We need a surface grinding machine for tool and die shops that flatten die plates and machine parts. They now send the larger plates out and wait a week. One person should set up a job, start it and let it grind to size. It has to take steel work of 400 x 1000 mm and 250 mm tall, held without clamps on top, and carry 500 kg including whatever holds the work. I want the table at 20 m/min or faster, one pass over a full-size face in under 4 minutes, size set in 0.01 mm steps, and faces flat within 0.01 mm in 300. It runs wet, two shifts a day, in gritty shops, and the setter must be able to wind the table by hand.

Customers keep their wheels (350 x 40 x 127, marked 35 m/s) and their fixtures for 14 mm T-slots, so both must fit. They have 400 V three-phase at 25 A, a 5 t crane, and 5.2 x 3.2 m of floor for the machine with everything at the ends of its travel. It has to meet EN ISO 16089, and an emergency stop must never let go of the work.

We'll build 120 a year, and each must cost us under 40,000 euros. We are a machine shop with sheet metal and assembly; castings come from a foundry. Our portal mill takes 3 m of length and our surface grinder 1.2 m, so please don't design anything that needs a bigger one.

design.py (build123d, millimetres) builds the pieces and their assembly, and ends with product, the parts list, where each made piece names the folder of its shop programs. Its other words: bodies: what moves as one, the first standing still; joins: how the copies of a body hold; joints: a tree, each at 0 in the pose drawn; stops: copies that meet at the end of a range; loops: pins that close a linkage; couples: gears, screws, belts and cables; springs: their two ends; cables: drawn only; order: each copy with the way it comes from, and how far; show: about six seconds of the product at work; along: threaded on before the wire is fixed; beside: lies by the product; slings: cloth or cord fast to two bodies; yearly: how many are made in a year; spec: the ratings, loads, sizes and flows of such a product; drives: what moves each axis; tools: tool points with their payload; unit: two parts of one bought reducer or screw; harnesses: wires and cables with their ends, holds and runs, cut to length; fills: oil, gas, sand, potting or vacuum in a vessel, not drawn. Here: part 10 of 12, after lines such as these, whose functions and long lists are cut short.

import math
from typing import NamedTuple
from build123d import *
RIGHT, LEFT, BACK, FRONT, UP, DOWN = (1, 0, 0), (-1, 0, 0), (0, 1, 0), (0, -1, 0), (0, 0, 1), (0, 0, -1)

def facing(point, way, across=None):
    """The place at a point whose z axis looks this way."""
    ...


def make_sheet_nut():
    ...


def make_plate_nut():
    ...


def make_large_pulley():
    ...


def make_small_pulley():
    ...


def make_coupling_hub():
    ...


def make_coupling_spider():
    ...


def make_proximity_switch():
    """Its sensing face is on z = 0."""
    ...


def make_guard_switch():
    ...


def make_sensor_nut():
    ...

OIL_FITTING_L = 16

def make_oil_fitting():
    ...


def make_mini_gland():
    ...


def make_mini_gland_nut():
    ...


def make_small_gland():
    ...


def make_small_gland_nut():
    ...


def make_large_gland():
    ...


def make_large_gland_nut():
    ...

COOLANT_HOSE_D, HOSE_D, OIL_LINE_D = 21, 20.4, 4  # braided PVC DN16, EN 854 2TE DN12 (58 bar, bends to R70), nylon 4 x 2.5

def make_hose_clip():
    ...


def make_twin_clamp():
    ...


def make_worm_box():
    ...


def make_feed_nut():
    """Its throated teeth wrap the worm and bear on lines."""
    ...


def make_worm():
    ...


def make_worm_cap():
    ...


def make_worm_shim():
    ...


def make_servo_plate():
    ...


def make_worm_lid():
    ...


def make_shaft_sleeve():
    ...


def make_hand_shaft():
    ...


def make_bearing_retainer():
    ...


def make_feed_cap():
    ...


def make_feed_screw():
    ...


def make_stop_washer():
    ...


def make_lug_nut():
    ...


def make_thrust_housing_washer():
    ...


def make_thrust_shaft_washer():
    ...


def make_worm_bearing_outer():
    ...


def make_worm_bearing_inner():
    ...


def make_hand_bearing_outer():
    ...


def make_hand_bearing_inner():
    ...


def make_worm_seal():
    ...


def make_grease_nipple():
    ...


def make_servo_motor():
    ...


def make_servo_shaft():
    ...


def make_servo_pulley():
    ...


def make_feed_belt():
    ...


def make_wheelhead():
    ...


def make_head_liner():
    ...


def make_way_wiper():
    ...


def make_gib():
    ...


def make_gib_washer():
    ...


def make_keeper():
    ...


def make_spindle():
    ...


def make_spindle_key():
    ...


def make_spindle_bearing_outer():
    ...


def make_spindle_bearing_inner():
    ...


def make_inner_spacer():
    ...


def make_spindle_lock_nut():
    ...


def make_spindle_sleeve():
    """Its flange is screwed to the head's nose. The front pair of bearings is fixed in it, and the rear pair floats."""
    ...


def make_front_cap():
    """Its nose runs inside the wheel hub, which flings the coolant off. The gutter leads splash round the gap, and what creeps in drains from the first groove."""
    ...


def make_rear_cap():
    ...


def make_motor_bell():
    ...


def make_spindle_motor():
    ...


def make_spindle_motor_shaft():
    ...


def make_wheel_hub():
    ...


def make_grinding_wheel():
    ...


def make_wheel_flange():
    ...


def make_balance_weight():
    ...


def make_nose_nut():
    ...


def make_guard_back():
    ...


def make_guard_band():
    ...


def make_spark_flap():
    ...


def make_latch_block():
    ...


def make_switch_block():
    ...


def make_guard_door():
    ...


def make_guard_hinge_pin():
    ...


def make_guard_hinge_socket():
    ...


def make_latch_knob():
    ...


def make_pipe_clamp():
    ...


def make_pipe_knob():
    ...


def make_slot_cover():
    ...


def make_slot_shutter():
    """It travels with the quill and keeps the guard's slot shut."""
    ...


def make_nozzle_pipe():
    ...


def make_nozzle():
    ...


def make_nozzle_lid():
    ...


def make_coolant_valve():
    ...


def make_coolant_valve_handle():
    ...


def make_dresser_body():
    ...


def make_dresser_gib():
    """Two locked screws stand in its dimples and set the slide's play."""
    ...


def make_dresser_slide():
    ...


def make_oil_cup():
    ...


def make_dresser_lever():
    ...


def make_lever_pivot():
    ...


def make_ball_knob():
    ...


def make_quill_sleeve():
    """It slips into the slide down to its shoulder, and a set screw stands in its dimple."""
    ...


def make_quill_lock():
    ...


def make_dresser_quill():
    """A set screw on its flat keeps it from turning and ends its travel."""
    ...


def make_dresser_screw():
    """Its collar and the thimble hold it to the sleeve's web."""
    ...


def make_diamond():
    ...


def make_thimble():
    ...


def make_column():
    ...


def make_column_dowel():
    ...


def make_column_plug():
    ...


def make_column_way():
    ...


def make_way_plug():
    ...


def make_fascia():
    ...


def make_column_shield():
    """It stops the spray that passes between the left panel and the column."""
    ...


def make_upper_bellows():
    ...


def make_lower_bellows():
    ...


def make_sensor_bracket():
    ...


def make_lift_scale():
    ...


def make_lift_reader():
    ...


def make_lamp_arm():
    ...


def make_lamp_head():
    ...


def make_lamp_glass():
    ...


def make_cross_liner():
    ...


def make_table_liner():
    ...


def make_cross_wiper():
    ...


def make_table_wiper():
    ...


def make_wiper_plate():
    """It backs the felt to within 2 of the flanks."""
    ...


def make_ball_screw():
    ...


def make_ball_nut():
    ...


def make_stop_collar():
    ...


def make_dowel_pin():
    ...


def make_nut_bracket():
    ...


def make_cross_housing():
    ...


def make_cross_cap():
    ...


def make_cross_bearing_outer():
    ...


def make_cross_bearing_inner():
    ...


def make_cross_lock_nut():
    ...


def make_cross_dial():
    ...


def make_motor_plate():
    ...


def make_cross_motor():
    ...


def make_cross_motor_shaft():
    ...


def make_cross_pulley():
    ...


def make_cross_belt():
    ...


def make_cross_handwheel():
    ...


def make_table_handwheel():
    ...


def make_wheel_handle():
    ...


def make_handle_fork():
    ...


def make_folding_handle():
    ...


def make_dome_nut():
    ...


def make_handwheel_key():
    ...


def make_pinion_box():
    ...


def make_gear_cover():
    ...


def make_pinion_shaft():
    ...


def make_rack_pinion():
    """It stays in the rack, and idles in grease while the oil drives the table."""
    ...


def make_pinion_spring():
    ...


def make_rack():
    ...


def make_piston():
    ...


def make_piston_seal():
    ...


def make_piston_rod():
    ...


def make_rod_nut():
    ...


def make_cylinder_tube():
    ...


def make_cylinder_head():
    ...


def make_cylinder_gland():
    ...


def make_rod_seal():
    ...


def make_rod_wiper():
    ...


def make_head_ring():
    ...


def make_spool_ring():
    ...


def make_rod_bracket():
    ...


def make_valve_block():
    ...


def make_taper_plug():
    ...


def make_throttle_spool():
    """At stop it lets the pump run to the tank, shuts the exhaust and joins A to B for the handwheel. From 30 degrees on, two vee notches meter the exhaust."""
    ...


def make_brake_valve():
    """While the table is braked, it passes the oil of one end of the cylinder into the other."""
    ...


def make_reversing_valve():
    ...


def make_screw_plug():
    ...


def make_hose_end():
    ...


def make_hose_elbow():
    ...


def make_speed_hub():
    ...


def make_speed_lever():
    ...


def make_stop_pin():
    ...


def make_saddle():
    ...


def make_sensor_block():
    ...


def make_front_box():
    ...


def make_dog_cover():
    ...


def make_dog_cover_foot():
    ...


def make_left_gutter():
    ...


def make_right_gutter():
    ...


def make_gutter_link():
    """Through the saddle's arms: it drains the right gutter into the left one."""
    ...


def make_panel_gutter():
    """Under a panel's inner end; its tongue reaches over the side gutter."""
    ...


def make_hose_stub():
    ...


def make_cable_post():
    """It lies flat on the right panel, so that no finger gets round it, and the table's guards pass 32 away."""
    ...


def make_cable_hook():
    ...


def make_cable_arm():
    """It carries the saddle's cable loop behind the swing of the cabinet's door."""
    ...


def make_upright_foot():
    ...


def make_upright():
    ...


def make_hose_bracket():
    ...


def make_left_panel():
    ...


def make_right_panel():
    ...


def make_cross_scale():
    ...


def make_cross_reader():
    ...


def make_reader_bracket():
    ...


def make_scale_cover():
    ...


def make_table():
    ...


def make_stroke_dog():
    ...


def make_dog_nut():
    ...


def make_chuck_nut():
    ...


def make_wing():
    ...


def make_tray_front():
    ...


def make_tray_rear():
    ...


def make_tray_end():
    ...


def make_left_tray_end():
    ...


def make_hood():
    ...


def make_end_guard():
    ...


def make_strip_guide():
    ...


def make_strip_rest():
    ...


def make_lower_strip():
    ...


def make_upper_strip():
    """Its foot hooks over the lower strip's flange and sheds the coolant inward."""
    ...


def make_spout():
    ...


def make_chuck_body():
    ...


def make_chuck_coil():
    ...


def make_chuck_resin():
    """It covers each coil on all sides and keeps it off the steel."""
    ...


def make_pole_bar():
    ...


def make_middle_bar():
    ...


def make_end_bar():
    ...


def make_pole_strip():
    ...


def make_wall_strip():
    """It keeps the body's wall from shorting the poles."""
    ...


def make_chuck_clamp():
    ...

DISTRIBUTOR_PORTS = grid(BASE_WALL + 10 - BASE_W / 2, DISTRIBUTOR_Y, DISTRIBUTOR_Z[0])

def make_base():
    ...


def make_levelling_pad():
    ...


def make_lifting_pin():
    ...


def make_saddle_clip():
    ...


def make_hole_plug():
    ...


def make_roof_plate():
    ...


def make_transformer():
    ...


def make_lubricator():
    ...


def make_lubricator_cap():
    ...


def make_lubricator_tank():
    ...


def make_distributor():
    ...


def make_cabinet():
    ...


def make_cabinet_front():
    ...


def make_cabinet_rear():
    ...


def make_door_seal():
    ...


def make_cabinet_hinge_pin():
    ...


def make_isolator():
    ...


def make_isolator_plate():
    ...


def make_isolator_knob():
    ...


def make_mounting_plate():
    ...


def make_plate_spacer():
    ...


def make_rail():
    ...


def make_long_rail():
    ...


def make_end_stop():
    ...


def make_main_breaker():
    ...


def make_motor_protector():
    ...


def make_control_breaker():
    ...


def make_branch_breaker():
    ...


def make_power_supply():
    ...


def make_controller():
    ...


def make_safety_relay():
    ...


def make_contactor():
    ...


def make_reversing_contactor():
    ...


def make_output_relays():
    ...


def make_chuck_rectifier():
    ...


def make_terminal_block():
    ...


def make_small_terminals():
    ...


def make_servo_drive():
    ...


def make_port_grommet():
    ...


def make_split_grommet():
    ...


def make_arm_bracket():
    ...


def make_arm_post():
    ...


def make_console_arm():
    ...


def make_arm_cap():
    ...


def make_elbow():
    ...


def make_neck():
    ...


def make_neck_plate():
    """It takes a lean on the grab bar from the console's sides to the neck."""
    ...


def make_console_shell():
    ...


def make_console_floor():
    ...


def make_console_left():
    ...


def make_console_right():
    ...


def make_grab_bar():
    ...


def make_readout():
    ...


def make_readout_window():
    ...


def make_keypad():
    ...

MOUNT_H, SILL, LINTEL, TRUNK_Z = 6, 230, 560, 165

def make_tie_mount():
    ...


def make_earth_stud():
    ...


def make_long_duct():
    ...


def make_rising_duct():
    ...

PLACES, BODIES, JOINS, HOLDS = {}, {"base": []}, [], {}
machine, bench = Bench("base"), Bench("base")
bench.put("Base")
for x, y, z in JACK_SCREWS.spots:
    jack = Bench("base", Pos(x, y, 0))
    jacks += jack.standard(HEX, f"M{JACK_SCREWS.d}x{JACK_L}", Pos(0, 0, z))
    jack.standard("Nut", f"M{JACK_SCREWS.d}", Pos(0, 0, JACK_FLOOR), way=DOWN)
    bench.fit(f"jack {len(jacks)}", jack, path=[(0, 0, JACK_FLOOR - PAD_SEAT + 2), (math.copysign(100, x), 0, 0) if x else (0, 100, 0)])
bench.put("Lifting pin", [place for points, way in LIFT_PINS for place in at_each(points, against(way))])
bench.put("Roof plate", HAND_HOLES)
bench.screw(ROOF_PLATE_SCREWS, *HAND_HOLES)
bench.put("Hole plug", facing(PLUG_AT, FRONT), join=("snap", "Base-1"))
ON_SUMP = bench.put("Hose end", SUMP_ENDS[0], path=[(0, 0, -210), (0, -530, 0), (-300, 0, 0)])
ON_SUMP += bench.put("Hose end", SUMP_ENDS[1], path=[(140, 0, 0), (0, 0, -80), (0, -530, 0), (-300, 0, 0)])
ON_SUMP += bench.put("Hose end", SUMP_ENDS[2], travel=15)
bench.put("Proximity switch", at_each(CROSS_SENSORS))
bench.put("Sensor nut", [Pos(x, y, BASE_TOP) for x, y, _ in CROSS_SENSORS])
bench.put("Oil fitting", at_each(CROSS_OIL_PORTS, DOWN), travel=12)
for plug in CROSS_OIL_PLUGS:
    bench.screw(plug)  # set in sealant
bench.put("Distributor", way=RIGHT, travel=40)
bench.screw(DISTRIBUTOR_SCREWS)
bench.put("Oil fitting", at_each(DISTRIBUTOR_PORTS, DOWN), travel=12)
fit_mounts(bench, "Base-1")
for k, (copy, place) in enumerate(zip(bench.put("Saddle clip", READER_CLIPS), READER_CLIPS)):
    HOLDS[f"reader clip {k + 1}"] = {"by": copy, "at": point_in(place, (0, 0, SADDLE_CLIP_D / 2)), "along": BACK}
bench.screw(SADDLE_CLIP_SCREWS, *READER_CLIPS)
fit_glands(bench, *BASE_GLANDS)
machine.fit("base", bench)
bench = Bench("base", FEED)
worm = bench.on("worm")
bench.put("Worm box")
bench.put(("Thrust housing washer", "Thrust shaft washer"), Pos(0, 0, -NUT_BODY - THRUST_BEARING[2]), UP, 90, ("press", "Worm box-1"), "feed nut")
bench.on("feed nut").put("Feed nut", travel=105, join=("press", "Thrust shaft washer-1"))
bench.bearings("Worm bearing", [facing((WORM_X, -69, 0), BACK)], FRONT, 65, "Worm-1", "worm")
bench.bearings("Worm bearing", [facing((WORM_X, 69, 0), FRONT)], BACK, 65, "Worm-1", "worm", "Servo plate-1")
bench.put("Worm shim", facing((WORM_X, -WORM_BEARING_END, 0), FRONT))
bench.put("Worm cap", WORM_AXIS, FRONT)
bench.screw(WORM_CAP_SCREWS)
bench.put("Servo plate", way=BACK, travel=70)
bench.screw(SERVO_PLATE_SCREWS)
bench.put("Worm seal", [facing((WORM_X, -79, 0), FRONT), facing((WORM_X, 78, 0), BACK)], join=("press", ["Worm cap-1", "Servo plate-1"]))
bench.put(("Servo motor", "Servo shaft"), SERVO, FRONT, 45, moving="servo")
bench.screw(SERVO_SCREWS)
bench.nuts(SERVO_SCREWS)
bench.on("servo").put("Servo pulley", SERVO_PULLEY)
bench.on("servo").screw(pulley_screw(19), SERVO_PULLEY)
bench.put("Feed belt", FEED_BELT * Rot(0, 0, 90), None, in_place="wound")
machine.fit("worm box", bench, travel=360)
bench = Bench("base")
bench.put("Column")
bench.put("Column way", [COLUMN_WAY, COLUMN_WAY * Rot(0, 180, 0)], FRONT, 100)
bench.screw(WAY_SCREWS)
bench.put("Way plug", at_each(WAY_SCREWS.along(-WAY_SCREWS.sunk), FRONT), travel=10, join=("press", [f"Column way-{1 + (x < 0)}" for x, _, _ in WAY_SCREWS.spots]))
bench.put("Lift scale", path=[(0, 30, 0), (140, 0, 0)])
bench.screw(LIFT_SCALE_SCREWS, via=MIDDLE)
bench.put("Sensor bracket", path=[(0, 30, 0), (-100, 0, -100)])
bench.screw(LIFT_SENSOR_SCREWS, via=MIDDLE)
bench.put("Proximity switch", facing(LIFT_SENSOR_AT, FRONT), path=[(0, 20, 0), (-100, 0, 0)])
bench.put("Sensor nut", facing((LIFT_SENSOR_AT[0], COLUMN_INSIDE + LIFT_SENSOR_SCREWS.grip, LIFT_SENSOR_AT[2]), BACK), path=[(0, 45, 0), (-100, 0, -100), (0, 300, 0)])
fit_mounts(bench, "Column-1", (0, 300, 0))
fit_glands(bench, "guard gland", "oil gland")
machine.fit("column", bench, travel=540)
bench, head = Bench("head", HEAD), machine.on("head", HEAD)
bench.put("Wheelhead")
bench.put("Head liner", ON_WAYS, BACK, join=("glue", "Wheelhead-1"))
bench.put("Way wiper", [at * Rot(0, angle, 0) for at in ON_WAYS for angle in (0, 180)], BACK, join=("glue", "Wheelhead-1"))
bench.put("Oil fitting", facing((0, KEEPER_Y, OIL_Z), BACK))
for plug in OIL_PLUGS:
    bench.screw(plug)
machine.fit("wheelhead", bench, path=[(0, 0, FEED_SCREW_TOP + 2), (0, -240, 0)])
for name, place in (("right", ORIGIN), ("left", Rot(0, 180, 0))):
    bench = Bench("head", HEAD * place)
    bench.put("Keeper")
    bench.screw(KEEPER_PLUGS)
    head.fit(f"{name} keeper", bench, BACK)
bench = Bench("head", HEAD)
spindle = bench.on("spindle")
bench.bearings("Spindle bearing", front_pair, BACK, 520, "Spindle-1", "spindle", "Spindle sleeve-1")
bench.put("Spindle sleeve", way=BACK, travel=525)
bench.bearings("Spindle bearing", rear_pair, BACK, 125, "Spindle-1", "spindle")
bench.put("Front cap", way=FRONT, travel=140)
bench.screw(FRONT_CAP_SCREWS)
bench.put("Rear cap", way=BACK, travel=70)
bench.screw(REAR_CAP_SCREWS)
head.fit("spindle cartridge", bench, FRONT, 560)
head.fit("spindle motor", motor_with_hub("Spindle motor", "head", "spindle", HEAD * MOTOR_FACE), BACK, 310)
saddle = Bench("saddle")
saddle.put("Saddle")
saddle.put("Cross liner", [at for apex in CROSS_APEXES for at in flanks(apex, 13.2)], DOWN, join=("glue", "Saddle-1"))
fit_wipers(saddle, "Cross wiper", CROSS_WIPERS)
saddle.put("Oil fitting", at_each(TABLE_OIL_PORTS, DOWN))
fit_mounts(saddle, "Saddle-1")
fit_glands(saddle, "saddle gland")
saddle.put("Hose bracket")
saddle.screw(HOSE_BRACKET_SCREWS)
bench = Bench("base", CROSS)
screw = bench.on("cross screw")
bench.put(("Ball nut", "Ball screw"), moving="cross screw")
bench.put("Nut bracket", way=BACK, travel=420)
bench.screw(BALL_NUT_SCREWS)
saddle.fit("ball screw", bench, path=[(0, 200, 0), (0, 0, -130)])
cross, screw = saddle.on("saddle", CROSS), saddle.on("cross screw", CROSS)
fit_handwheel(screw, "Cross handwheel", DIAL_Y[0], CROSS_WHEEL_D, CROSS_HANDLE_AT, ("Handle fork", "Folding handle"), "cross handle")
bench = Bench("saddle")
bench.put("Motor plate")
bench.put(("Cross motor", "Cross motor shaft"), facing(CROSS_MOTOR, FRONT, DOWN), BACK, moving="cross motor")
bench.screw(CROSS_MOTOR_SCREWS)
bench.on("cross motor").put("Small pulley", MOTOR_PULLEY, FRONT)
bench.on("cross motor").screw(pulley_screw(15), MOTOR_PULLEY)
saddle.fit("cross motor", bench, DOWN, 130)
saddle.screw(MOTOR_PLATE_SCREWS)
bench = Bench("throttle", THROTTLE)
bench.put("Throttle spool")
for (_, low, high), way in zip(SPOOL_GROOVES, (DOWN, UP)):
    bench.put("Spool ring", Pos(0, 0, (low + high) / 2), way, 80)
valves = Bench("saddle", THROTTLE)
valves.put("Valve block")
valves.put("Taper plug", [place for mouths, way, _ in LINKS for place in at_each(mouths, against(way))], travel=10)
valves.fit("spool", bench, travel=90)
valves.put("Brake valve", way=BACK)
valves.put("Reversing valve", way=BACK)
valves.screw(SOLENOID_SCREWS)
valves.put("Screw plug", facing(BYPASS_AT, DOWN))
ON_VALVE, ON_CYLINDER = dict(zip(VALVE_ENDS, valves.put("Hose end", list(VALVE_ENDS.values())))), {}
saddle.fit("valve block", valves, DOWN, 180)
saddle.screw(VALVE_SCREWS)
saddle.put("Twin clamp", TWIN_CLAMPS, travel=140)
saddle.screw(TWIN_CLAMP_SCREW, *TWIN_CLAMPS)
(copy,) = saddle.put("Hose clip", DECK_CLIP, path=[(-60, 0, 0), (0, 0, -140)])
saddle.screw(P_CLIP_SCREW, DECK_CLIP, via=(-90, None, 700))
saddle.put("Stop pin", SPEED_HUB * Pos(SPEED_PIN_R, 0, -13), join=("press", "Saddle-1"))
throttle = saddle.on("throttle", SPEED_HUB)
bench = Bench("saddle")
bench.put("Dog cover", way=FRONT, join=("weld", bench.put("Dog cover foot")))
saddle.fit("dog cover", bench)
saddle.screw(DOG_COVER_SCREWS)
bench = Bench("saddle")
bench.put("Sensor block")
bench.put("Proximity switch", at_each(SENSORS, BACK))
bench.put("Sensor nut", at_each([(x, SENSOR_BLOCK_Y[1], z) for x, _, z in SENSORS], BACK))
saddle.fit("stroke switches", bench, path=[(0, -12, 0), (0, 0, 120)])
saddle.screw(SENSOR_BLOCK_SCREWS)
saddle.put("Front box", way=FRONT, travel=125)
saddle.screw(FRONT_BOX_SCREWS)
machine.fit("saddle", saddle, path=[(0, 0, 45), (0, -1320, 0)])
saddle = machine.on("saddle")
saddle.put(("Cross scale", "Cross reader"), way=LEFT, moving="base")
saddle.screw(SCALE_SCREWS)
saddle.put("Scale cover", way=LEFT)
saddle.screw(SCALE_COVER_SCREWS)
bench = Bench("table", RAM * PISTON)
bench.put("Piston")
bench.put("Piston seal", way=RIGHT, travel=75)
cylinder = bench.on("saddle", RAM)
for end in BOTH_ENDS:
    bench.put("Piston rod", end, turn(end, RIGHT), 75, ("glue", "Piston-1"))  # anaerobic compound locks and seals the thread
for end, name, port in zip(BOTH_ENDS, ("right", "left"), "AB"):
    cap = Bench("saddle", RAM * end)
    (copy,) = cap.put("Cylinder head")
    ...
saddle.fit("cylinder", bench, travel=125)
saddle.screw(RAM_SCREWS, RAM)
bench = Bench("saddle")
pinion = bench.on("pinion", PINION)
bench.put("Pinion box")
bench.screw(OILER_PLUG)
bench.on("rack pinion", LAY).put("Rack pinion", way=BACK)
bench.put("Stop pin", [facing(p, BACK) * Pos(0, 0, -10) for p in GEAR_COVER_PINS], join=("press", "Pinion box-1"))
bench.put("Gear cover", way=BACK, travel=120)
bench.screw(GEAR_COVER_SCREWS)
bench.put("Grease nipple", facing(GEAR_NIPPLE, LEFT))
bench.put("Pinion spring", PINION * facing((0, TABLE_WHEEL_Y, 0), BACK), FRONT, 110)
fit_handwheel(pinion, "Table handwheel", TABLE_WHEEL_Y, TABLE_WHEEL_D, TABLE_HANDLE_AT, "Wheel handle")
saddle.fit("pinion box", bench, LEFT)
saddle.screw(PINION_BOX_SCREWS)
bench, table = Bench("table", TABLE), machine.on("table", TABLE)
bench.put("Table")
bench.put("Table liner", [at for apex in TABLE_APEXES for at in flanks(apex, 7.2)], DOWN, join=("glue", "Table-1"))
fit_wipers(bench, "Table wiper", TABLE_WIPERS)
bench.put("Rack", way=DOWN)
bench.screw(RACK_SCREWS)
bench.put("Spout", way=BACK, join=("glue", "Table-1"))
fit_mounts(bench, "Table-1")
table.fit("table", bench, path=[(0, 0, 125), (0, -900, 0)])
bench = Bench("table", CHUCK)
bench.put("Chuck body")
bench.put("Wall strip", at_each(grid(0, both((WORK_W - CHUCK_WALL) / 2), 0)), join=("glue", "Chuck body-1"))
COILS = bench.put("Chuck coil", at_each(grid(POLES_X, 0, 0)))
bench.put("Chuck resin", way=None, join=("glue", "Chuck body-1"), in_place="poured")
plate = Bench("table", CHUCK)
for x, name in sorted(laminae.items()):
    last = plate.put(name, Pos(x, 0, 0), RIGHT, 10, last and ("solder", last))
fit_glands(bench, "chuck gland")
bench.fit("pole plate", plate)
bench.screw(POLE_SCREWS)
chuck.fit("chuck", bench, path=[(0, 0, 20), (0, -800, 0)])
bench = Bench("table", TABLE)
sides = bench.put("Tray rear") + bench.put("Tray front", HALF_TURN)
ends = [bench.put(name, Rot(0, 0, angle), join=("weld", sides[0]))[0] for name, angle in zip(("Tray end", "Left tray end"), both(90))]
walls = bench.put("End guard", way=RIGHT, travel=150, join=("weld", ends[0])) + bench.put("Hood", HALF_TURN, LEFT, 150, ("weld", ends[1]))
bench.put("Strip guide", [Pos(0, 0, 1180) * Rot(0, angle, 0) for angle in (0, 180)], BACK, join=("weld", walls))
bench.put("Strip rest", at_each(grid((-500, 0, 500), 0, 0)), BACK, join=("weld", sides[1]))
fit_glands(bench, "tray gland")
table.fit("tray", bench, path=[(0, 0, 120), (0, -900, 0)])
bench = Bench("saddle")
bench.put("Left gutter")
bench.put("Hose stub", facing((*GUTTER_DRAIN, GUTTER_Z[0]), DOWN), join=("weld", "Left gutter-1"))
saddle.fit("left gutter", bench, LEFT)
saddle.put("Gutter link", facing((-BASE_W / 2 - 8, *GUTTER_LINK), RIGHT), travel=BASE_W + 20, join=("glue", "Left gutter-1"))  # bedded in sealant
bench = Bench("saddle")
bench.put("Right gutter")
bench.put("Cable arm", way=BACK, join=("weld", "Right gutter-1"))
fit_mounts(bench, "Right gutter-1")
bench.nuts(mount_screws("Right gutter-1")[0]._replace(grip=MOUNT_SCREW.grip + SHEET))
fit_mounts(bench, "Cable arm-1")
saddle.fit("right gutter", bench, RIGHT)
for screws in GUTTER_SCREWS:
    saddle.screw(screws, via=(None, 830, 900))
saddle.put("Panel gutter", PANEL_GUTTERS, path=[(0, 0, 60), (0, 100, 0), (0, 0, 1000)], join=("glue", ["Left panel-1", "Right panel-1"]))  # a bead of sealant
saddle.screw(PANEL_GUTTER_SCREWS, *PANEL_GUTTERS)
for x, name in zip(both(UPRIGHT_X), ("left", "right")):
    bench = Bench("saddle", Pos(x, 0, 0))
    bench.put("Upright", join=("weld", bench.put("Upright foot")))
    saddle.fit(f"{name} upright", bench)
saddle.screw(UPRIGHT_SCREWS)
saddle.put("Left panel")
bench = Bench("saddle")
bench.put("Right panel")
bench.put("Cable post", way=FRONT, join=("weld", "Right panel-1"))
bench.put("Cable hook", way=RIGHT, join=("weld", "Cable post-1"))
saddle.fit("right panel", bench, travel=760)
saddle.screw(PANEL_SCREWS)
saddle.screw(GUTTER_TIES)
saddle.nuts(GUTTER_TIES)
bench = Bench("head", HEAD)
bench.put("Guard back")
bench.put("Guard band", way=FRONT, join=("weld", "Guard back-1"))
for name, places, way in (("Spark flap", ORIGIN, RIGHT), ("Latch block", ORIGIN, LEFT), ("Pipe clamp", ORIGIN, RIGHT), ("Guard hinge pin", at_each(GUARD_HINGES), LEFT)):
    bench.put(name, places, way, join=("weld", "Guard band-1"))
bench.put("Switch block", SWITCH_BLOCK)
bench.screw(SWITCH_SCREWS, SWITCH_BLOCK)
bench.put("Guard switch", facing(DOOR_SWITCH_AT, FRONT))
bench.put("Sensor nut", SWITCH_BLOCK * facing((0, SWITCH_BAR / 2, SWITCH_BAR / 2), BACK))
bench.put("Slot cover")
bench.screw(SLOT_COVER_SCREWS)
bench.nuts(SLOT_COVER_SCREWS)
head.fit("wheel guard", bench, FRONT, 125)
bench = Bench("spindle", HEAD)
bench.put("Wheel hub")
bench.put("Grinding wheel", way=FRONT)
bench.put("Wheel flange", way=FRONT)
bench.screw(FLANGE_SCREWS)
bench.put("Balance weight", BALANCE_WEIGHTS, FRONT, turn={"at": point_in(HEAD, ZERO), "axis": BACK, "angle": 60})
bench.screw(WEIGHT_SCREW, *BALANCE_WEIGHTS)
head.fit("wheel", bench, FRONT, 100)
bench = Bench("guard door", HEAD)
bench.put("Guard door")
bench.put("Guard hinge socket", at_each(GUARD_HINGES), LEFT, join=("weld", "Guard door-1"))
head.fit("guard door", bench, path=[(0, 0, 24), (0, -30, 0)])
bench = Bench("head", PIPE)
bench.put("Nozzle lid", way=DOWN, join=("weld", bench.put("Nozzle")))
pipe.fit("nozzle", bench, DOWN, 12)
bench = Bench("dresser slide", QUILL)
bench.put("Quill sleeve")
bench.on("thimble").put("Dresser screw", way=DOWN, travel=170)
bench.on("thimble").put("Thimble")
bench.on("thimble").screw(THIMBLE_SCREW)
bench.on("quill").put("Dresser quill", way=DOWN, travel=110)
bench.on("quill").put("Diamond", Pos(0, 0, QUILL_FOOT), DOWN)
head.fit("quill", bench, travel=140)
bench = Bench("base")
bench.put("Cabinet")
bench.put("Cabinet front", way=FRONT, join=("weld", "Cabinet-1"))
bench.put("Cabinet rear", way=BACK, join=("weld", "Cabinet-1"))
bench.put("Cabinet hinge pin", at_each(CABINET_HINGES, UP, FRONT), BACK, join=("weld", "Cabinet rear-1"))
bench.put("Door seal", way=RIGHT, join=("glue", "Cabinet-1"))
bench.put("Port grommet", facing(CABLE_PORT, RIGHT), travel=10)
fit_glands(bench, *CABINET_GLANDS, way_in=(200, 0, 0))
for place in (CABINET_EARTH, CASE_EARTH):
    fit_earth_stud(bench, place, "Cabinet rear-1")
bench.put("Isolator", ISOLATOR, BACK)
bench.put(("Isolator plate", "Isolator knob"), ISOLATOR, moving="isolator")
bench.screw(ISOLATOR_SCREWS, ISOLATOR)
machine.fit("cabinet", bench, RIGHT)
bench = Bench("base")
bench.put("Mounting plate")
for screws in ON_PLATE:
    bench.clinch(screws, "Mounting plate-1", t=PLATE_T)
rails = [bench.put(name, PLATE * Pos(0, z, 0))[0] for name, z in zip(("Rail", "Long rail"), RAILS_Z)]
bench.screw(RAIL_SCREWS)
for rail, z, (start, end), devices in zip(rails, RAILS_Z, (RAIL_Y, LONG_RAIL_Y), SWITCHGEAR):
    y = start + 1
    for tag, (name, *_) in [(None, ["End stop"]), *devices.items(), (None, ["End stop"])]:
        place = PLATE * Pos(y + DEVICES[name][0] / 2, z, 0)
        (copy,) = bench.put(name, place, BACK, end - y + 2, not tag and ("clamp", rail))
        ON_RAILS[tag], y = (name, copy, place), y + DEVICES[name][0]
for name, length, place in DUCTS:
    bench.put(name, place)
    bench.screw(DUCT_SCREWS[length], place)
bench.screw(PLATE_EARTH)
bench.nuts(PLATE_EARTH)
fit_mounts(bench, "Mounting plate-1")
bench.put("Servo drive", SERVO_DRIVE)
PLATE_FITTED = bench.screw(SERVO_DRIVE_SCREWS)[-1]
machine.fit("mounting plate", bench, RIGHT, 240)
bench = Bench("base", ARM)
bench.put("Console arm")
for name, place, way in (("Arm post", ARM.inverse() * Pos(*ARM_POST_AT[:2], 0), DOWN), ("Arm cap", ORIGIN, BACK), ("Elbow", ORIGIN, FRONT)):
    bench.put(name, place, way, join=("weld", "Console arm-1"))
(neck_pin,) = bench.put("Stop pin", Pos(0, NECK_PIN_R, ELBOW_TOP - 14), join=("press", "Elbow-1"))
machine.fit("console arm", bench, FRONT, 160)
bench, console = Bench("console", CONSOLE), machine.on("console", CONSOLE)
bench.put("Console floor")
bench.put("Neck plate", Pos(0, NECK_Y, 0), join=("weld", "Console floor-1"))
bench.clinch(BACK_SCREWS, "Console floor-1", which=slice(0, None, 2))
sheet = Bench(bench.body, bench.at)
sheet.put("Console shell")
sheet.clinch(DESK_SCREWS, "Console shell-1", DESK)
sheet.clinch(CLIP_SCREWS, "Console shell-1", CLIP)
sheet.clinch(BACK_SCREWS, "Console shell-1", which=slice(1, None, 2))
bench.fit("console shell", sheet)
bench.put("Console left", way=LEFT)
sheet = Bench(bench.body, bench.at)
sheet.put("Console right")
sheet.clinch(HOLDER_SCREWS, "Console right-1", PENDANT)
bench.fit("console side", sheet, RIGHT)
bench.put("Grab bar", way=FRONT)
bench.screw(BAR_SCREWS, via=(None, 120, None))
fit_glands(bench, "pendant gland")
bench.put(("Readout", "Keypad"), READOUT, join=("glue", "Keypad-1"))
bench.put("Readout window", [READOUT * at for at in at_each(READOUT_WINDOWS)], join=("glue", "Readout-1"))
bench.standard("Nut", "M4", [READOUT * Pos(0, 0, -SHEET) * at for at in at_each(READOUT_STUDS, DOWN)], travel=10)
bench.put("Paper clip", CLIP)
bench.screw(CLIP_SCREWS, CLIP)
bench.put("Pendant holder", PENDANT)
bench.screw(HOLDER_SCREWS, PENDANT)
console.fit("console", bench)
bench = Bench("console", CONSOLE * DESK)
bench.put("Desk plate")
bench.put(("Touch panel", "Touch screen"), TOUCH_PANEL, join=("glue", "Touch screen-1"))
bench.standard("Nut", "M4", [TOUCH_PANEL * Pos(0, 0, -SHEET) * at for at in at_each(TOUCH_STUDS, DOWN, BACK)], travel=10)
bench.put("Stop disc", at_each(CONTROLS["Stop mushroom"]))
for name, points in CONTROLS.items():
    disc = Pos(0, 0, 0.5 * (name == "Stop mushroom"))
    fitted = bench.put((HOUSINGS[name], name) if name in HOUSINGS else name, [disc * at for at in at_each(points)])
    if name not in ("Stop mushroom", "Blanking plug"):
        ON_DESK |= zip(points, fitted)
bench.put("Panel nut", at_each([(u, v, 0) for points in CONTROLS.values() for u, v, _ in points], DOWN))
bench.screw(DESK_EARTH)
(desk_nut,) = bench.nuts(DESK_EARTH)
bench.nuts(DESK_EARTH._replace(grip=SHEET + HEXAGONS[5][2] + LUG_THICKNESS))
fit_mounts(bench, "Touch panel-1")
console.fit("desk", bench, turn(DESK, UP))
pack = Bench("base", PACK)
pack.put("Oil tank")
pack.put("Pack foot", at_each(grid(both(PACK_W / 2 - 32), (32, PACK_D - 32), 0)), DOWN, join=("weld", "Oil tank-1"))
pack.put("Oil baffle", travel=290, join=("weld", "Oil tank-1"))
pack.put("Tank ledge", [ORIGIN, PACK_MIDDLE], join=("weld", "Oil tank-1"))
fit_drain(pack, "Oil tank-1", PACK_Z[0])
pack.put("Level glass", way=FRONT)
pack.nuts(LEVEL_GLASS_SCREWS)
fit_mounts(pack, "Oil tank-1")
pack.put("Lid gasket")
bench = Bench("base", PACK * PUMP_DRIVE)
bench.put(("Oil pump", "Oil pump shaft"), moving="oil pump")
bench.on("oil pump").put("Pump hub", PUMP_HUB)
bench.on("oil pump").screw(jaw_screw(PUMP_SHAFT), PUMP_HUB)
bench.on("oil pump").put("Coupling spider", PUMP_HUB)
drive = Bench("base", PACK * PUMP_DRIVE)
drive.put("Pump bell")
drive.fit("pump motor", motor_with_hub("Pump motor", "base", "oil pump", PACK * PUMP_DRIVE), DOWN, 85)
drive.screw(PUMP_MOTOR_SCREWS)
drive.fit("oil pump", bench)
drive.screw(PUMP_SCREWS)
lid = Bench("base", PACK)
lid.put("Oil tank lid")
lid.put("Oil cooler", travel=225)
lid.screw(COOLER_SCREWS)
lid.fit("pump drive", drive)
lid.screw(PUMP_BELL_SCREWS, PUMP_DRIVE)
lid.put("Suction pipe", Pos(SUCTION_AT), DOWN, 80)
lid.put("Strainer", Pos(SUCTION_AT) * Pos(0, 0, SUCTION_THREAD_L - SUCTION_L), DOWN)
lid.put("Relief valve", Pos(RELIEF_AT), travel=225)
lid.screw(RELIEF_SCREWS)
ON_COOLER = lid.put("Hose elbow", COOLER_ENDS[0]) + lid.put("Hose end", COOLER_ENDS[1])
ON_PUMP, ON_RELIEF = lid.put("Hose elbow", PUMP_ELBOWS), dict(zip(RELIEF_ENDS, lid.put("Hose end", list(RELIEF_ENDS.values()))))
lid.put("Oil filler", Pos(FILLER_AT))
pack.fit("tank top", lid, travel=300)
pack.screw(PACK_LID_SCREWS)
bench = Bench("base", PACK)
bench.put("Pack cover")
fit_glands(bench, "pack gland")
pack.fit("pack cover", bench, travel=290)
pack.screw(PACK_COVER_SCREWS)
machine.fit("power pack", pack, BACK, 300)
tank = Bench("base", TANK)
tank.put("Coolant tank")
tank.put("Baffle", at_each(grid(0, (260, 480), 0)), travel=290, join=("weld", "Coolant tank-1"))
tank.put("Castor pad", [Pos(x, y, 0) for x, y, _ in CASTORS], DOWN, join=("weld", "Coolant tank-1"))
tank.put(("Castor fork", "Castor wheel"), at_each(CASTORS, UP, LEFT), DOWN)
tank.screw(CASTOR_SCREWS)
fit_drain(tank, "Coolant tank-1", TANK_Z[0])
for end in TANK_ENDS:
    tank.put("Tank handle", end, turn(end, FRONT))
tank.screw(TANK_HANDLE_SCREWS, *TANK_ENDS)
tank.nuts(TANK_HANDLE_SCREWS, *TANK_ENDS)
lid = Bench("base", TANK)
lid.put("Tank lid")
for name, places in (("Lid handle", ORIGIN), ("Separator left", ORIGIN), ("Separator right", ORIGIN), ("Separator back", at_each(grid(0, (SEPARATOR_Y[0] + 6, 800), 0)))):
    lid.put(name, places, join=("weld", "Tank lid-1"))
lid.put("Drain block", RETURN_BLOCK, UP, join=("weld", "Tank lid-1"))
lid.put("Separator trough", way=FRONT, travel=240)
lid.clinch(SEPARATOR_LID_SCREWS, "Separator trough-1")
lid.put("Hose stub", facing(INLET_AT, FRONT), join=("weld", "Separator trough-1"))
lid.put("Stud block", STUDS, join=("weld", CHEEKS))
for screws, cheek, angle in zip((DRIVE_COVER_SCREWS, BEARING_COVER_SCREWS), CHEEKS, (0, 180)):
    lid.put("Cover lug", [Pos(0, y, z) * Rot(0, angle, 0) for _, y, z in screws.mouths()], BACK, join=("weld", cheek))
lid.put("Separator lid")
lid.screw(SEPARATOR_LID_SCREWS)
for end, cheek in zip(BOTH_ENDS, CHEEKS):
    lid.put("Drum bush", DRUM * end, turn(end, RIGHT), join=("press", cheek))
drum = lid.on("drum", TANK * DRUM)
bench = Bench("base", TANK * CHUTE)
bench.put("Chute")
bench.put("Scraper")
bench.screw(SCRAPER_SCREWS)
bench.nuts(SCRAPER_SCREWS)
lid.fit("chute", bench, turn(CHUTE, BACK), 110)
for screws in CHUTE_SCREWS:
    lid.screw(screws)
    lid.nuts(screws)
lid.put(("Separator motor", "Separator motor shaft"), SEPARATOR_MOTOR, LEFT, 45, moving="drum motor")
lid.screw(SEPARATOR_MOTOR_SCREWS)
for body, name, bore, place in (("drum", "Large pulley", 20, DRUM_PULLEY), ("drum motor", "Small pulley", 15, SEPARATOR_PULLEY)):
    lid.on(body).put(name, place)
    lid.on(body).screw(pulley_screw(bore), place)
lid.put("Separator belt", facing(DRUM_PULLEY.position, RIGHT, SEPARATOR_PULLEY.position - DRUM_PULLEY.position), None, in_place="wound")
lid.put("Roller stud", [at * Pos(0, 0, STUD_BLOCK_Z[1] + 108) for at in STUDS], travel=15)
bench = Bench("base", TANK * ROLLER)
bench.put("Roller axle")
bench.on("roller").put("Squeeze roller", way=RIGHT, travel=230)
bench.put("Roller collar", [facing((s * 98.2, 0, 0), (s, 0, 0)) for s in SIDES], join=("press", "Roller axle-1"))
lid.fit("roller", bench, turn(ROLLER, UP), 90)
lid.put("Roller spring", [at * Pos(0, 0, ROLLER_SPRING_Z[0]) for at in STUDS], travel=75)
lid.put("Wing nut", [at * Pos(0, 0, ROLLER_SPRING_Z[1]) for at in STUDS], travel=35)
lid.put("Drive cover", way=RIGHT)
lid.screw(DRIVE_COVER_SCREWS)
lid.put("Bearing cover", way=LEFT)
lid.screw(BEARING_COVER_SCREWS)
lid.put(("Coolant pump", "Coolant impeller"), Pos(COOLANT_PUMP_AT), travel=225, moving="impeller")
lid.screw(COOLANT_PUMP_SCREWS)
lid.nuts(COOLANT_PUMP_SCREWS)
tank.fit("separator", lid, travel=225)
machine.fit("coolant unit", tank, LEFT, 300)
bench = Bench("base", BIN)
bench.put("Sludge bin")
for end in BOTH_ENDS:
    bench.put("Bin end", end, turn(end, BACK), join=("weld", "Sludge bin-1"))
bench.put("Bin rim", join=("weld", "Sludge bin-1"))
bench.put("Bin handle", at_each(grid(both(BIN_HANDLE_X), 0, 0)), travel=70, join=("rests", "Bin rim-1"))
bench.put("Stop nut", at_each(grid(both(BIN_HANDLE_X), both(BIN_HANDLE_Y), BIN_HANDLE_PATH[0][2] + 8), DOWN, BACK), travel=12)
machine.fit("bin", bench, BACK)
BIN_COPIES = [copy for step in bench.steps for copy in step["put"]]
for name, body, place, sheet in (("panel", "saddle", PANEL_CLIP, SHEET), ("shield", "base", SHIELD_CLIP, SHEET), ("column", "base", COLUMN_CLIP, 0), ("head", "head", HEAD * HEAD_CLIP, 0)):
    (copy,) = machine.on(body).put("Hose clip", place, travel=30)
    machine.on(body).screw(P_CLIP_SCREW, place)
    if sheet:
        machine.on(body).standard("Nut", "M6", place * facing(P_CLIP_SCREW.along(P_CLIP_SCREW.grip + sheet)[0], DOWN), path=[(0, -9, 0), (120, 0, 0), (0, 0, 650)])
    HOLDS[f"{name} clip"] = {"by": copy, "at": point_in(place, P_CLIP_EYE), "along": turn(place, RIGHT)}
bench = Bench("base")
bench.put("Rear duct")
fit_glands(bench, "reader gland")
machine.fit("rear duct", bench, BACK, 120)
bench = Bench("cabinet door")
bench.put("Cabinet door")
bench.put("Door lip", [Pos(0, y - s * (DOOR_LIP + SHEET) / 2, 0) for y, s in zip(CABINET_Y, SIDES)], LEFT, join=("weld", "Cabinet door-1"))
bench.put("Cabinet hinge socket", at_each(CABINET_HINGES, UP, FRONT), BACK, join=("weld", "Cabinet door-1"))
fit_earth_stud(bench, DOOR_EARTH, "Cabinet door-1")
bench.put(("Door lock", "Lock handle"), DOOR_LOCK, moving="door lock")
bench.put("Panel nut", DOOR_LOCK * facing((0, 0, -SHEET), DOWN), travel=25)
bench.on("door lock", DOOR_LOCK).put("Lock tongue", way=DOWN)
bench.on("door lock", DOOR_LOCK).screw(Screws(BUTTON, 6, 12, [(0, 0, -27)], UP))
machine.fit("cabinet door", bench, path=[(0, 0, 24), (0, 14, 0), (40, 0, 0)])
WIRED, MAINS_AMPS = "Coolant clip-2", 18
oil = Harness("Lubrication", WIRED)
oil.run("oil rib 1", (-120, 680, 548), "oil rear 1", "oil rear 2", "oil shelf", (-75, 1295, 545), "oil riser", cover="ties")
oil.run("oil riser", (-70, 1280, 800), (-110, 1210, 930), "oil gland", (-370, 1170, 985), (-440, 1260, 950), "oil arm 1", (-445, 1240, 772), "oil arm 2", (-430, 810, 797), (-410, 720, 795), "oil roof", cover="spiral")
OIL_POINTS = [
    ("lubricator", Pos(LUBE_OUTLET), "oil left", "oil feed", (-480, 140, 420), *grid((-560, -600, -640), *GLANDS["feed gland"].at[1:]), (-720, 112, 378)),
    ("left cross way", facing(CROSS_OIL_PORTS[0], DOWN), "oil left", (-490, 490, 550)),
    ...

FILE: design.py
def oil_fitting(name, place):
    """Under the saddle the lines are joined before it is set on the base."""
    copy = next(f"Oil fitting-{k + 1}" for k, at in enumerate(PLACES["Oil fitting"]) if (at.position - place.position).length < 1)
    return oil.end(name, copy, (0, 0, OIL_FITTING_L), UP, "fitting", place, after=copy if copy in BODIES["saddle"] else WIRED)


for port, (name, place, *way) in zip(DISTRIBUTOR_PORTS, OIL_POINTS):
    oil.run(oil_fitting(f"{name} port", facing(port, DOWN)), (port[0] + 45, port[1], LINTEL - 15), "oil left" if "oil left" in way else "oil rib 1")
    oil.run(*way, oil_fitting(name, place))
    oil.cable("PA hose 4x2.5, white", f"{name} port", name, "", 0, d=OIL_LINE_D)


# ---------------------------------------------------------------- Assembly and product


def copies(name, piece):
    return [place * piece for place in PLACES[name]]


if __name__ == "__main__":
    assembly = Compound(
        children=[
            *copies("Base", make_base()),  # Base
            *copies("Lifting pin", make_lifting_pin()),  # Lifting pin
            *copies("Roof plate", make_roof_plate()),  # Roof plate
            *copies("Hole plug", make_hole_plug()),  # Hole plug
            *copies("Proximity switch", make_proximity_switch()),  # Proximity switch
            *copies("Sensor nut", make_sensor_nut()),  # Sensor nut
            *copies("Oil fitting", make_oil_fitting()),  # Oil fitting
            *copies("Distributor", make_distributor()),  # Distributor
            *copies("Tie mount", make_tie_mount()),  # Tie mount
            *copies("Saddle clip", make_saddle_clip()),  # Saddle clip
            *copies("Small gland", make_small_gland()),  # Small gland
            *copies("Mini gland", make_mini_gland()),  # Mini gland
            *copies("Large gland", make_large_gland()),  # Large gland
            *copies("Levelling pad", make_levelling_pad()),  # Levelling pad
            *copies("Worm box", make_worm_box()),  # Worm box
            *copies("Thrust housing washer", make_thrust_housing_washer()),  # Thrust housing washer
            *copies("Thrust shaft washer", make_thrust_shaft_washer()),  # Thrust shaft washer
            *copies("Feed nut", make_feed_nut()),  # Feed nut
            *copies("Worm", make_worm()),  # Worm
            *copies("Worm bearing outer", make_worm_bearing_outer()),  # Worm bearing outer
            *copies("Worm bearing inner", make_worm_bearing_inner()),  # Worm bearing inner
            *copies("Worm shim", make_worm_shim()),  # Worm shim
            *copies("Worm cap", make_worm_cap()),  # Worm cap
            *copies("Servo plate", make_servo_plate()),  # Servo plate
            *copies("Worm seal", make_worm_seal()),  # Worm seal
            *copies("Servo motor", make_servo_motor()),  # Servo motor
            *copies("Servo shaft", make_servo_shaft()),  # Servo shaft
            *copies("Large pulley", make_large_pulley()),  # Large pulley
            *copies("Servo pulley", make_servo_pulley()),  # Servo pulley
            *copies("Feed belt", make_feed_belt()),  # Feed belt
            *copies("Shaft sleeve", make_shaft_sleeve()),  # Shaft sleeve
            *copies("Worm lid", make_worm_lid()),  # Worm lid
            *copies("Grease nipple", make_grease_nipple()),  # Grease nipple
            *copies("Hand shaft", make_hand_shaft()),  # Hand shaft
            *copies("Hand bearing outer", make_hand_bearing_outer()),  # Hand bearing outer
            *copies("Hand bearing inner", make_hand_bearing_inner()),  # Hand bearing inner
            *copies("Bearing retainer", make_bearing_retainer()),  # Bearing retainer
            *copies("Feed cap", make_feed_cap()),  # Feed cap
            *copies("Feed screw", make_feed_screw()),  # Feed screw
            *copies("Stop washer", make_stop_washer()),  # Stop washer
            *copies("Column", make_column()),  # Column
            *copies("Column way", make_column_way()),  # Column way
            *copies("Way plug", make_way_plug()),  # Way plug
            *copies("Lift scale", make_lift_scale()),  # Lift scale
            *copies("Sensor bracket", make_sensor_bracket()),  # Sensor bracket
            *copies("Column dowel", make_column_dowel()),  # Column dowel
            *copies("Column plug", make_column_plug()),  # Column plug
            *copies("Wheelhead", make_wheelhead()),  # Wheelhead
            *copies("Head liner", make_head_liner()),  # Head liner
            *copies("Way wiper", make_way_wiper()),  # Way wiper
            *copies("Lug nut", make_lug_nut()),  # Lug nut
            *copies("Gib", make_gib()),  # Gib
            *copies("Gib washer", make_gib_washer()),  # Gib washer
            *copies("Keeper", make_keeper()),  # Keeper
            *copies("Lift reader", make_lift_reader()),  # Lift reader
            *copies("Spindle", make_spindle()),  # Spindle
            *copies("Spindle bearing outer", make_spindle_bearing_outer()),  # Spindle bearing outer
            *copies("Spindle bearing inner", make_spindle_bearing_inner()),  # Spindle bearing inner
            *copies("Inner spacer", make_inner_spacer()),  # Inner spacer
            *copies("Spindle sleeve", make_spindle_sleeve()),  # Spindle sleeve
            *copies("Spindle lock nut", make_spindle_lock_nut()),  # Spindle lock nut
            *copies("Front cap", make_front_cap()),  # Front cap
            *copies("Rear cap", make_rear_cap()),  # Rear cap
            *copies("Spindle key", make_spindle_key()),  # Spindle key
            *copies("Coupling hub", make_coupling_hub()),  # Coupling hub
            *copies("Coupling spider", make_coupling_spider()),  # Coupling spider
            *copies("Motor bell", make_motor_bell()),  # Motor bell
            *copies("Spindle motor", make_spindle_motor()),  # Spindle motor
            *copies("Spindle motor shaft", make_spindle_motor_shaft()),  # Spindle motor shaft
            *copies("Upper bellows", make_upper_bellows()),  # Upper bellows
            *copies("Lower bellows", make_lower_bellows()),  # Lower bellows
            *copies("Lamp arm", make_lamp_arm()),  # Lamp arm
            *copies("Lamp head", make_lamp_head()),  # Lamp head
            *copies("Lamp glass", make_lamp_glass()),  # Lamp glass
            *copies("Fascia", make_fascia()),  # Fascia
            *copies("Column shield", make_column_shield()),  # Column shield
            *copies("Saddle", make_saddle()),  # Saddle
            *copies("Cross liner", make_cross_liner()),  # Cross liner
            *copies("Cross wiper", make_cross_wiper()),  # Cross wiper
            *copies("Wiper plate", make_wiper_plate()),  # Wiper plate
            *copies("Hose bracket", make_hose_bracket()),  # Hose bracket
            *copies("Ball nut", make_ball_nut()),  # Ball nut
            *copies("Ball screw", make_ball_screw()),  # Ball screw
            *copies("Nut bracket", make_nut_bracket()),  # Nut bracket
            *copies("Stop collar", make_stop_collar()),  # Stop collar
            *copies("Dowel pin", make_dowel_pin()),  # Dowel pin
            *copies("Cross pulley", make_cross_pulley()),  # Cross pulley
            *copies("Cross housing", make_cross_housing()),  # Cross housing
            *copies("Cross bearing outer", make_cross_bearing_outer()),  # Cross bearing outer
            *copies("Cross bearing inner", make_cross_bearing_inner()),  # Cross bearing inner
            *copies("Cross lock nut", make_cross_lock_nut()),  # Cross lock nut
            *copies("Cross cap", make_cross_cap()),  # Cross cap
            *copies("Cross dial", make_cross_dial()),  # Cross dial
            *copies("Handwheel key", make_handwheel_key()),  # Handwheel key
            *copies("Cross handwheel", make_cross_handwheel()),  # Cross handwheel
            *copies("Dome nut", make_dome_nut()),  # Dome nut
            *copies("Handle fork", make_handle_fork()),  # Handle fork
            *copies("Folding handle", make_folding_handle()),  # Folding handle
            *copies("Motor plate", make_motor_plate()),  # Motor plate
            *copies("Cross motor", make_cross_motor()),  # Cross motor
            *copies("Cross motor shaft", make_cross_motor_shaft()),  # Cross motor shaft
            *copies("Small pulley", make_small_pulley()),  # Small pulley
            *copies("Cross belt", make_cross_belt()),  # Cross belt
            *copies("Throttle spool", make_throttle_spool()),  # Throttle spool
            *copies("Spool ring", make_spool_ring()),  # Spool ring
            *copies("Valve block", make_valve_block()),  # Valve block
            *copies("Taper plug", make_taper_plug()),  # Taper plug
            *copies("Brake valve", make_brake_valve()),  # Brake valve
            *copies("Reversing valve", make_reversing_valve()),  # Reversing valve
            *copies("Screw plug", make_screw_plug()),  # Screw plug
            *copies("Hose end", make_hose_end()),  # Hose end
            *copies("Twin clamp", make_twin_clamp()),  # Twin clamp
            *copies("Hose clip", make_hose_clip()),  # Hose clip
            *copies("Stop pin", make_stop_pin()),  # Stop pin
            *copies("Speed hub", make_speed_hub()),  # Speed hub
            *copies("Speed lever", make_speed_lever()),  # Speed lever
            *copies("Dog cover foot", make_dog_cover_foot()),  # Dog cover foot
            *copies("Dog cover", make_dog_cover()),  # Dog cover
            *copies("Sensor block", make_sensor_block()),  # Sensor block
            *copies("Front box", make_front_box()),  # Front box
            *copies("Cross scale", make_cross_scale()),  # Cross scale
            *copies("Cross reader", make_cross_reader()),  # Cross reader
            *copies("Reader bracket", make_reader_bracket()),  # Reader bracket
            *copies("Scale cover", make_scale_cover()),  # Scale cover
            *copies("Piston", make_piston()),  # Piston
            *copies("Piston seal", make_piston_seal()),  # Piston seal
            *copies("Piston rod", make_piston_rod()),  # Piston rod
            *copies("Cylinder tube", make_cylinder_tube()),  # Cylinder tube
            *copies("Cylinder head", make_cylinder_head()),  # Cylinder head
            *copies("Head ring", make_head_ring()),  # Head ring
            *copies("Rod seal", make_rod_seal()),  # Rod seal
            *copies("Cylinder gland", make_cylinder_gland()),  # Cylinder gland
            *copies("Rod wiper", make_rod_wiper()),  # Rod wiper
            *copies("Hose elbow", make_hose_elbow()),  # Hose elbow
            *copies("Pinion box", make_pinion_box()),  # Pinion box
            *copies("Pinion shaft", make_pinion_shaft()),  # Pinion shaft

            *copies("Rack pinion", make_rack_pinion()),  # Rack pinion
            *copies("Gear cover", make_gear_cover()),  # Gear cover
            *copies("Pinion spring", make_pinion_spring()),  # Pinion spring
            *copies("Table handwheel", make_table_handwheel()),  # Table handwheel
            *copies("Wheel handle", make_wheel_handle()),  # Wheel handle
            *copies("Table", make_table()),  # Table
            *copies("Table liner", make_table_liner()),  # Table liner
            *copies("Table wiper", make_table_wiper()),  # Table wiper
            *copies("Rack", make_rack()),  # Rack
            *copies("Spout", make_spout()),  # Spout
            *copies("Dog nut", make_dog_nut()),  # Dog nut
            *copies("Stroke dog", make_stroke_dog()),  # Stroke dog
            *copies("Rod bracket", make_rod_bracket()),  # Rod bracket
            *copies("Rod nut", make_rod_nut()),  # Rod nut
            *copies("Wing", make_wing()),  # Wing
            *copies("Chuck body", make_chuck_body()),  # Chuck body
            *copies("Wall strip", make_wall_strip()),  # Wall strip
            *copies("Chuck coil", make_chuck_coil()),  # Chuck coil
            *copies("Chuck resin", make_chuck_resin()),  # Chuck resin
            *copies("End bar", make_end_bar()),  # End bar
            *copies("Pole strip", make_pole_strip()),  # Pole strip
            *copies("Middle bar", make_middle_bar()),  # Middle bar
            *copies("Pole bar", make_pole_bar()),  # Pole bar
            *copies("Chuck nut", make_chuck_nut()),  # Chuck nut
            *copies("Chuck clamp", make_chuck_clamp()),  # Chuck clamp
            *copies("Tray rear", make_tray_rear()),  # Tray rear
            *copies("Tray front", make_tray_front()),  # Tray front
            *copies("Tray end", make_tray_end()),  # Tray end
            *copies("Left tray end", make_left_tray_end()),  # Left tray end
            *copies("End guard", make_end_guard()),  # End guard
            *copies("Hood", make_hood()),  # Hood
            *copies("Strip guide", make_strip_guide()),  # Strip guide
            *copies("Strip rest", make_strip_rest()),  # Strip rest
            *copies("Mini gland nut", make_mini_gland_nut()),  # Mini gland nut
            *copies("Lower strip", make_lower_strip()),  # Lower strip
            *copies("Upper strip", make_upper_strip()),  # Upper strip
            *copies("Left gutter", make_left_gutter()),  # Left gutter
            *copies("Hose stub", make_hose_stub()),  # Hose stub
            *copies("Gutter link", make_gutter_link()),  # Gutter link
            *copies("Right gutter", make_right_gutter()),  # Right gutter
            *copies("Cable post", make_cable_post()),  # Cable post
            *copies("Cable hook", make_cable_hook()),  # Cable hook
            *copies("Cable arm", make_cable_arm()),  # Cable arm
            *copies("Panel gutter", make_panel_gutter()),  # Panel gutter
            *copies("Upright foot", make_upright_foot()),  # Upright foot
            *copies("Upright", make_upright()),  # Upright
            *copies("Left panel", make_left_panel()),  # Left panel
            *copies("Right panel", make_right_panel()),  # Right panel
            *copies("Guard back", make_guard_back()),  # Guard back
            *copies("Guard band", make_guard_band()),  # Guard band
            *copies("Spark flap", make_spark_flap()),  # Spark flap
            *copies("Latch block", make_latch_block()),  # Latch block
            *copies("Pipe clamp", make_pipe_clamp()),  # Pipe clamp
            *copies("Guard hinge pin", make_guard_hinge_pin()),  # Guard hinge pin
            *copies("Switch block", make_switch_block()),  # Switch block
            *copies("Guard switch", make_guard_switch()),  # Guard switch
            *copies("Slot cover", make_slot_cover()),  # Slot cover
            *copies("Wheel hub", make_wheel_hub()),  # Wheel hub
            *copies("Grinding wheel", make_grinding_wheel()),  # Grinding wheel
            *copies("Wheel flange", make_wheel_flange()),  # Wheel flange
            *copies("Balance weight", make_balance_weight()),  # Balance weight
            *copies("Nose nut", make_nose_nut()),  # Nose nut
            *copies("Guard door", make_guard_door()),  # Guard door
            *copies("Guard hinge socket", make_guard_hinge_socket()),  # Guard hinge socket
            *copies("Latch knob", make_latch_knob()),  # Latch knob
            *copies("Nozzle pipe", make_nozzle_pipe()),  # Nozzle pipe
            *copies("Pipe knob", make_pipe_knob()),  # Pipe knob
            *copies("Nozzle", make_nozzle()),  # Nozzle
            *copies("Nozzle lid", make_nozzle_lid()),  # Nozzle lid
            *copies("Coolant valve", make_coolant_valve()),  # Coolant valve
            *copies("Coolant valve handle", make_coolant_valve_handle()),  # Coolant valve handle
            *copies("Dresser body", make_dresser_body()),  # Dresser body
            *copies("Oil cup", make_oil_cup()),  # Oil cup
            *copies("Dresser slide", make_dresser_slide()),  # Dresser slide
            *copies("Dresser gib", make_dresser_gib()),  # Dresser gib
            *copies("Dresser lever", make_dresser_lever()),  # Dresser lever
            *copies("Lever pivot", make_lever_pivot()),  # Lever pivot
            *copies("Ball knob", make_ball_knob()),  # Ball knob
            *copies("Quill sleeve", make_quill_sleeve()),  # Quill sleeve
            *copies("Dresser screw", make_dresser_screw()),  # Dresser screw
            *copies("Thimble", make_thimble()),  # Thimble
            *copies("Dresser quill", make_dresser_quill()),  # Dresser quill
            *copies("Diamond", make_diamond()),  # Diamond
            *copies("Slot shutter", make_slot_shutter()),  # Slot shutter
            *copies("Quill lock", make_quill_lock()),  # Quill lock
            *copies("Transformer", make_transformer()),  # Transformer
            *copies("Lubricator", make_lubricator()),  # Lubricator
            *copies("Lubricator tank", make_lubricator_tank()),  # Lubricator tank
            *copies("Lubricator cap", make_lubricator_cap()),  # Lubricator cap
            *copies("Cabinet", make_cabinet()),  # Cabinet
            *copies("Cabinet front", make_cabinet_front()),  # Cabinet front
            *copies("Cabinet rear", make_cabinet_rear()),  # Cabinet rear
            *copies("Cabinet hinge pin", make_cabinet_hinge_pin()),  # Cabinet hinge pin
            *copies("Door seal", make_door_seal()),  # Door seal
            *copies("Port grommet", make_port_grommet()),  # Port grommet
            *copies("Large gland nut", make_large_gland_nut()),  # Large gland nut
            *copies("Small gland nut", make_small_gland_nut()),  # Small gland nut
            *copies("Earth stud", make_earth_stud()),  # Earth stud
            *copies("Isolator", make_isolator()),  # Isolator
            *copies("Isolator plate", make_isolator_plate()),  # Isolator plate
            *copies("Isolator knob", make_isolator_knob()),  # Isolator knob
            *copies("Arm bracket", make_arm_bracket()),  # Arm bracket
            *copies("Mounting plate", make_mounting_plate()),  # Mounting plate
            *copies("Plate nut", make_plate_nut()),  # Plate nut
            *copies("Rail", make_rail()),  # Rail
            *copies("Long rail", make_long_rail()),  # Long rail
            *copies("End stop", make_end_stop()),  # End stop
            *copies("Main breaker", make_main_breaker()),  # Main breaker
            *copies("Motor protector", make_motor_protector()),  # Motor protector
            *copies("Control breaker", make_control_breaker()),  # Control breaker
            *copies("Branch breaker", make_branch_breaker()),  # Branch breaker
            *copies("Power supply", make_power_supply()),  # Power supply
            *copies("Contactor", make_contactor()),  # Contactor
            *copies("Reversing contactor", make_reversing_contactor()),  # Reversing contactor
            *copies("Terminal block", make_terminal_block()),  # Terminal block
            *copies("Controller", make_controller()),  # Controller
            *copies("Safety relay", make_safety_relay()),  # Safety relay
            *copies("Small terminals", make_small_terminals()),  # Small terminals
            *copies("Chuck rectifier", make_chuck_rectifier()),  # Chuck rectifier
            *copies("Output relays", make_output_relays()),  # Output relays
            *copies("Long duct", make_long_duct()),  # Long duct
            *copies("Rising duct", make_rising_duct()),  # Rising duct
            *copies("Servo drive", make_servo_drive()),  # Servo drive
            *copies("Plate spacer", make_plate_spacer()),  # Plate spacer
            *copies("Console arm", make_console_arm()),  # Console arm
            *copies("Arm post", make_arm_post()),  # Arm post
            *copies("Arm cap", make_arm_cap()),  # Arm cap
            *copies("Elbow", make_elbow()),  # Elbow
            *copies("Split grommet", make_split_grommet()),  # Split grommet
            *copies("Neck", make_neck()),  # Neck
            *copies("Console floor", make_console_floor()),  # Console floor
            *copies("Neck plate", make_neck_plate()),  # Neck plate
            *copies("Sheet nut", make_sheet_nut()),  # Sheet nut
            *copies("Console shell", make_console_shell()),  # Console shell
            *copies("Console left", make_console_left()),  # Console left
            *copies("Console right", make_console_right()),  # Console right
            *copies("Grab bar", make_grab_bar()),  # Grab bar
            *copies("Readout", make_readout()),  # Readout
            *copies("Keypad", make_keypad()),  # Keypad
            *copies("Readout window", make_readout_window()),  # Readout window
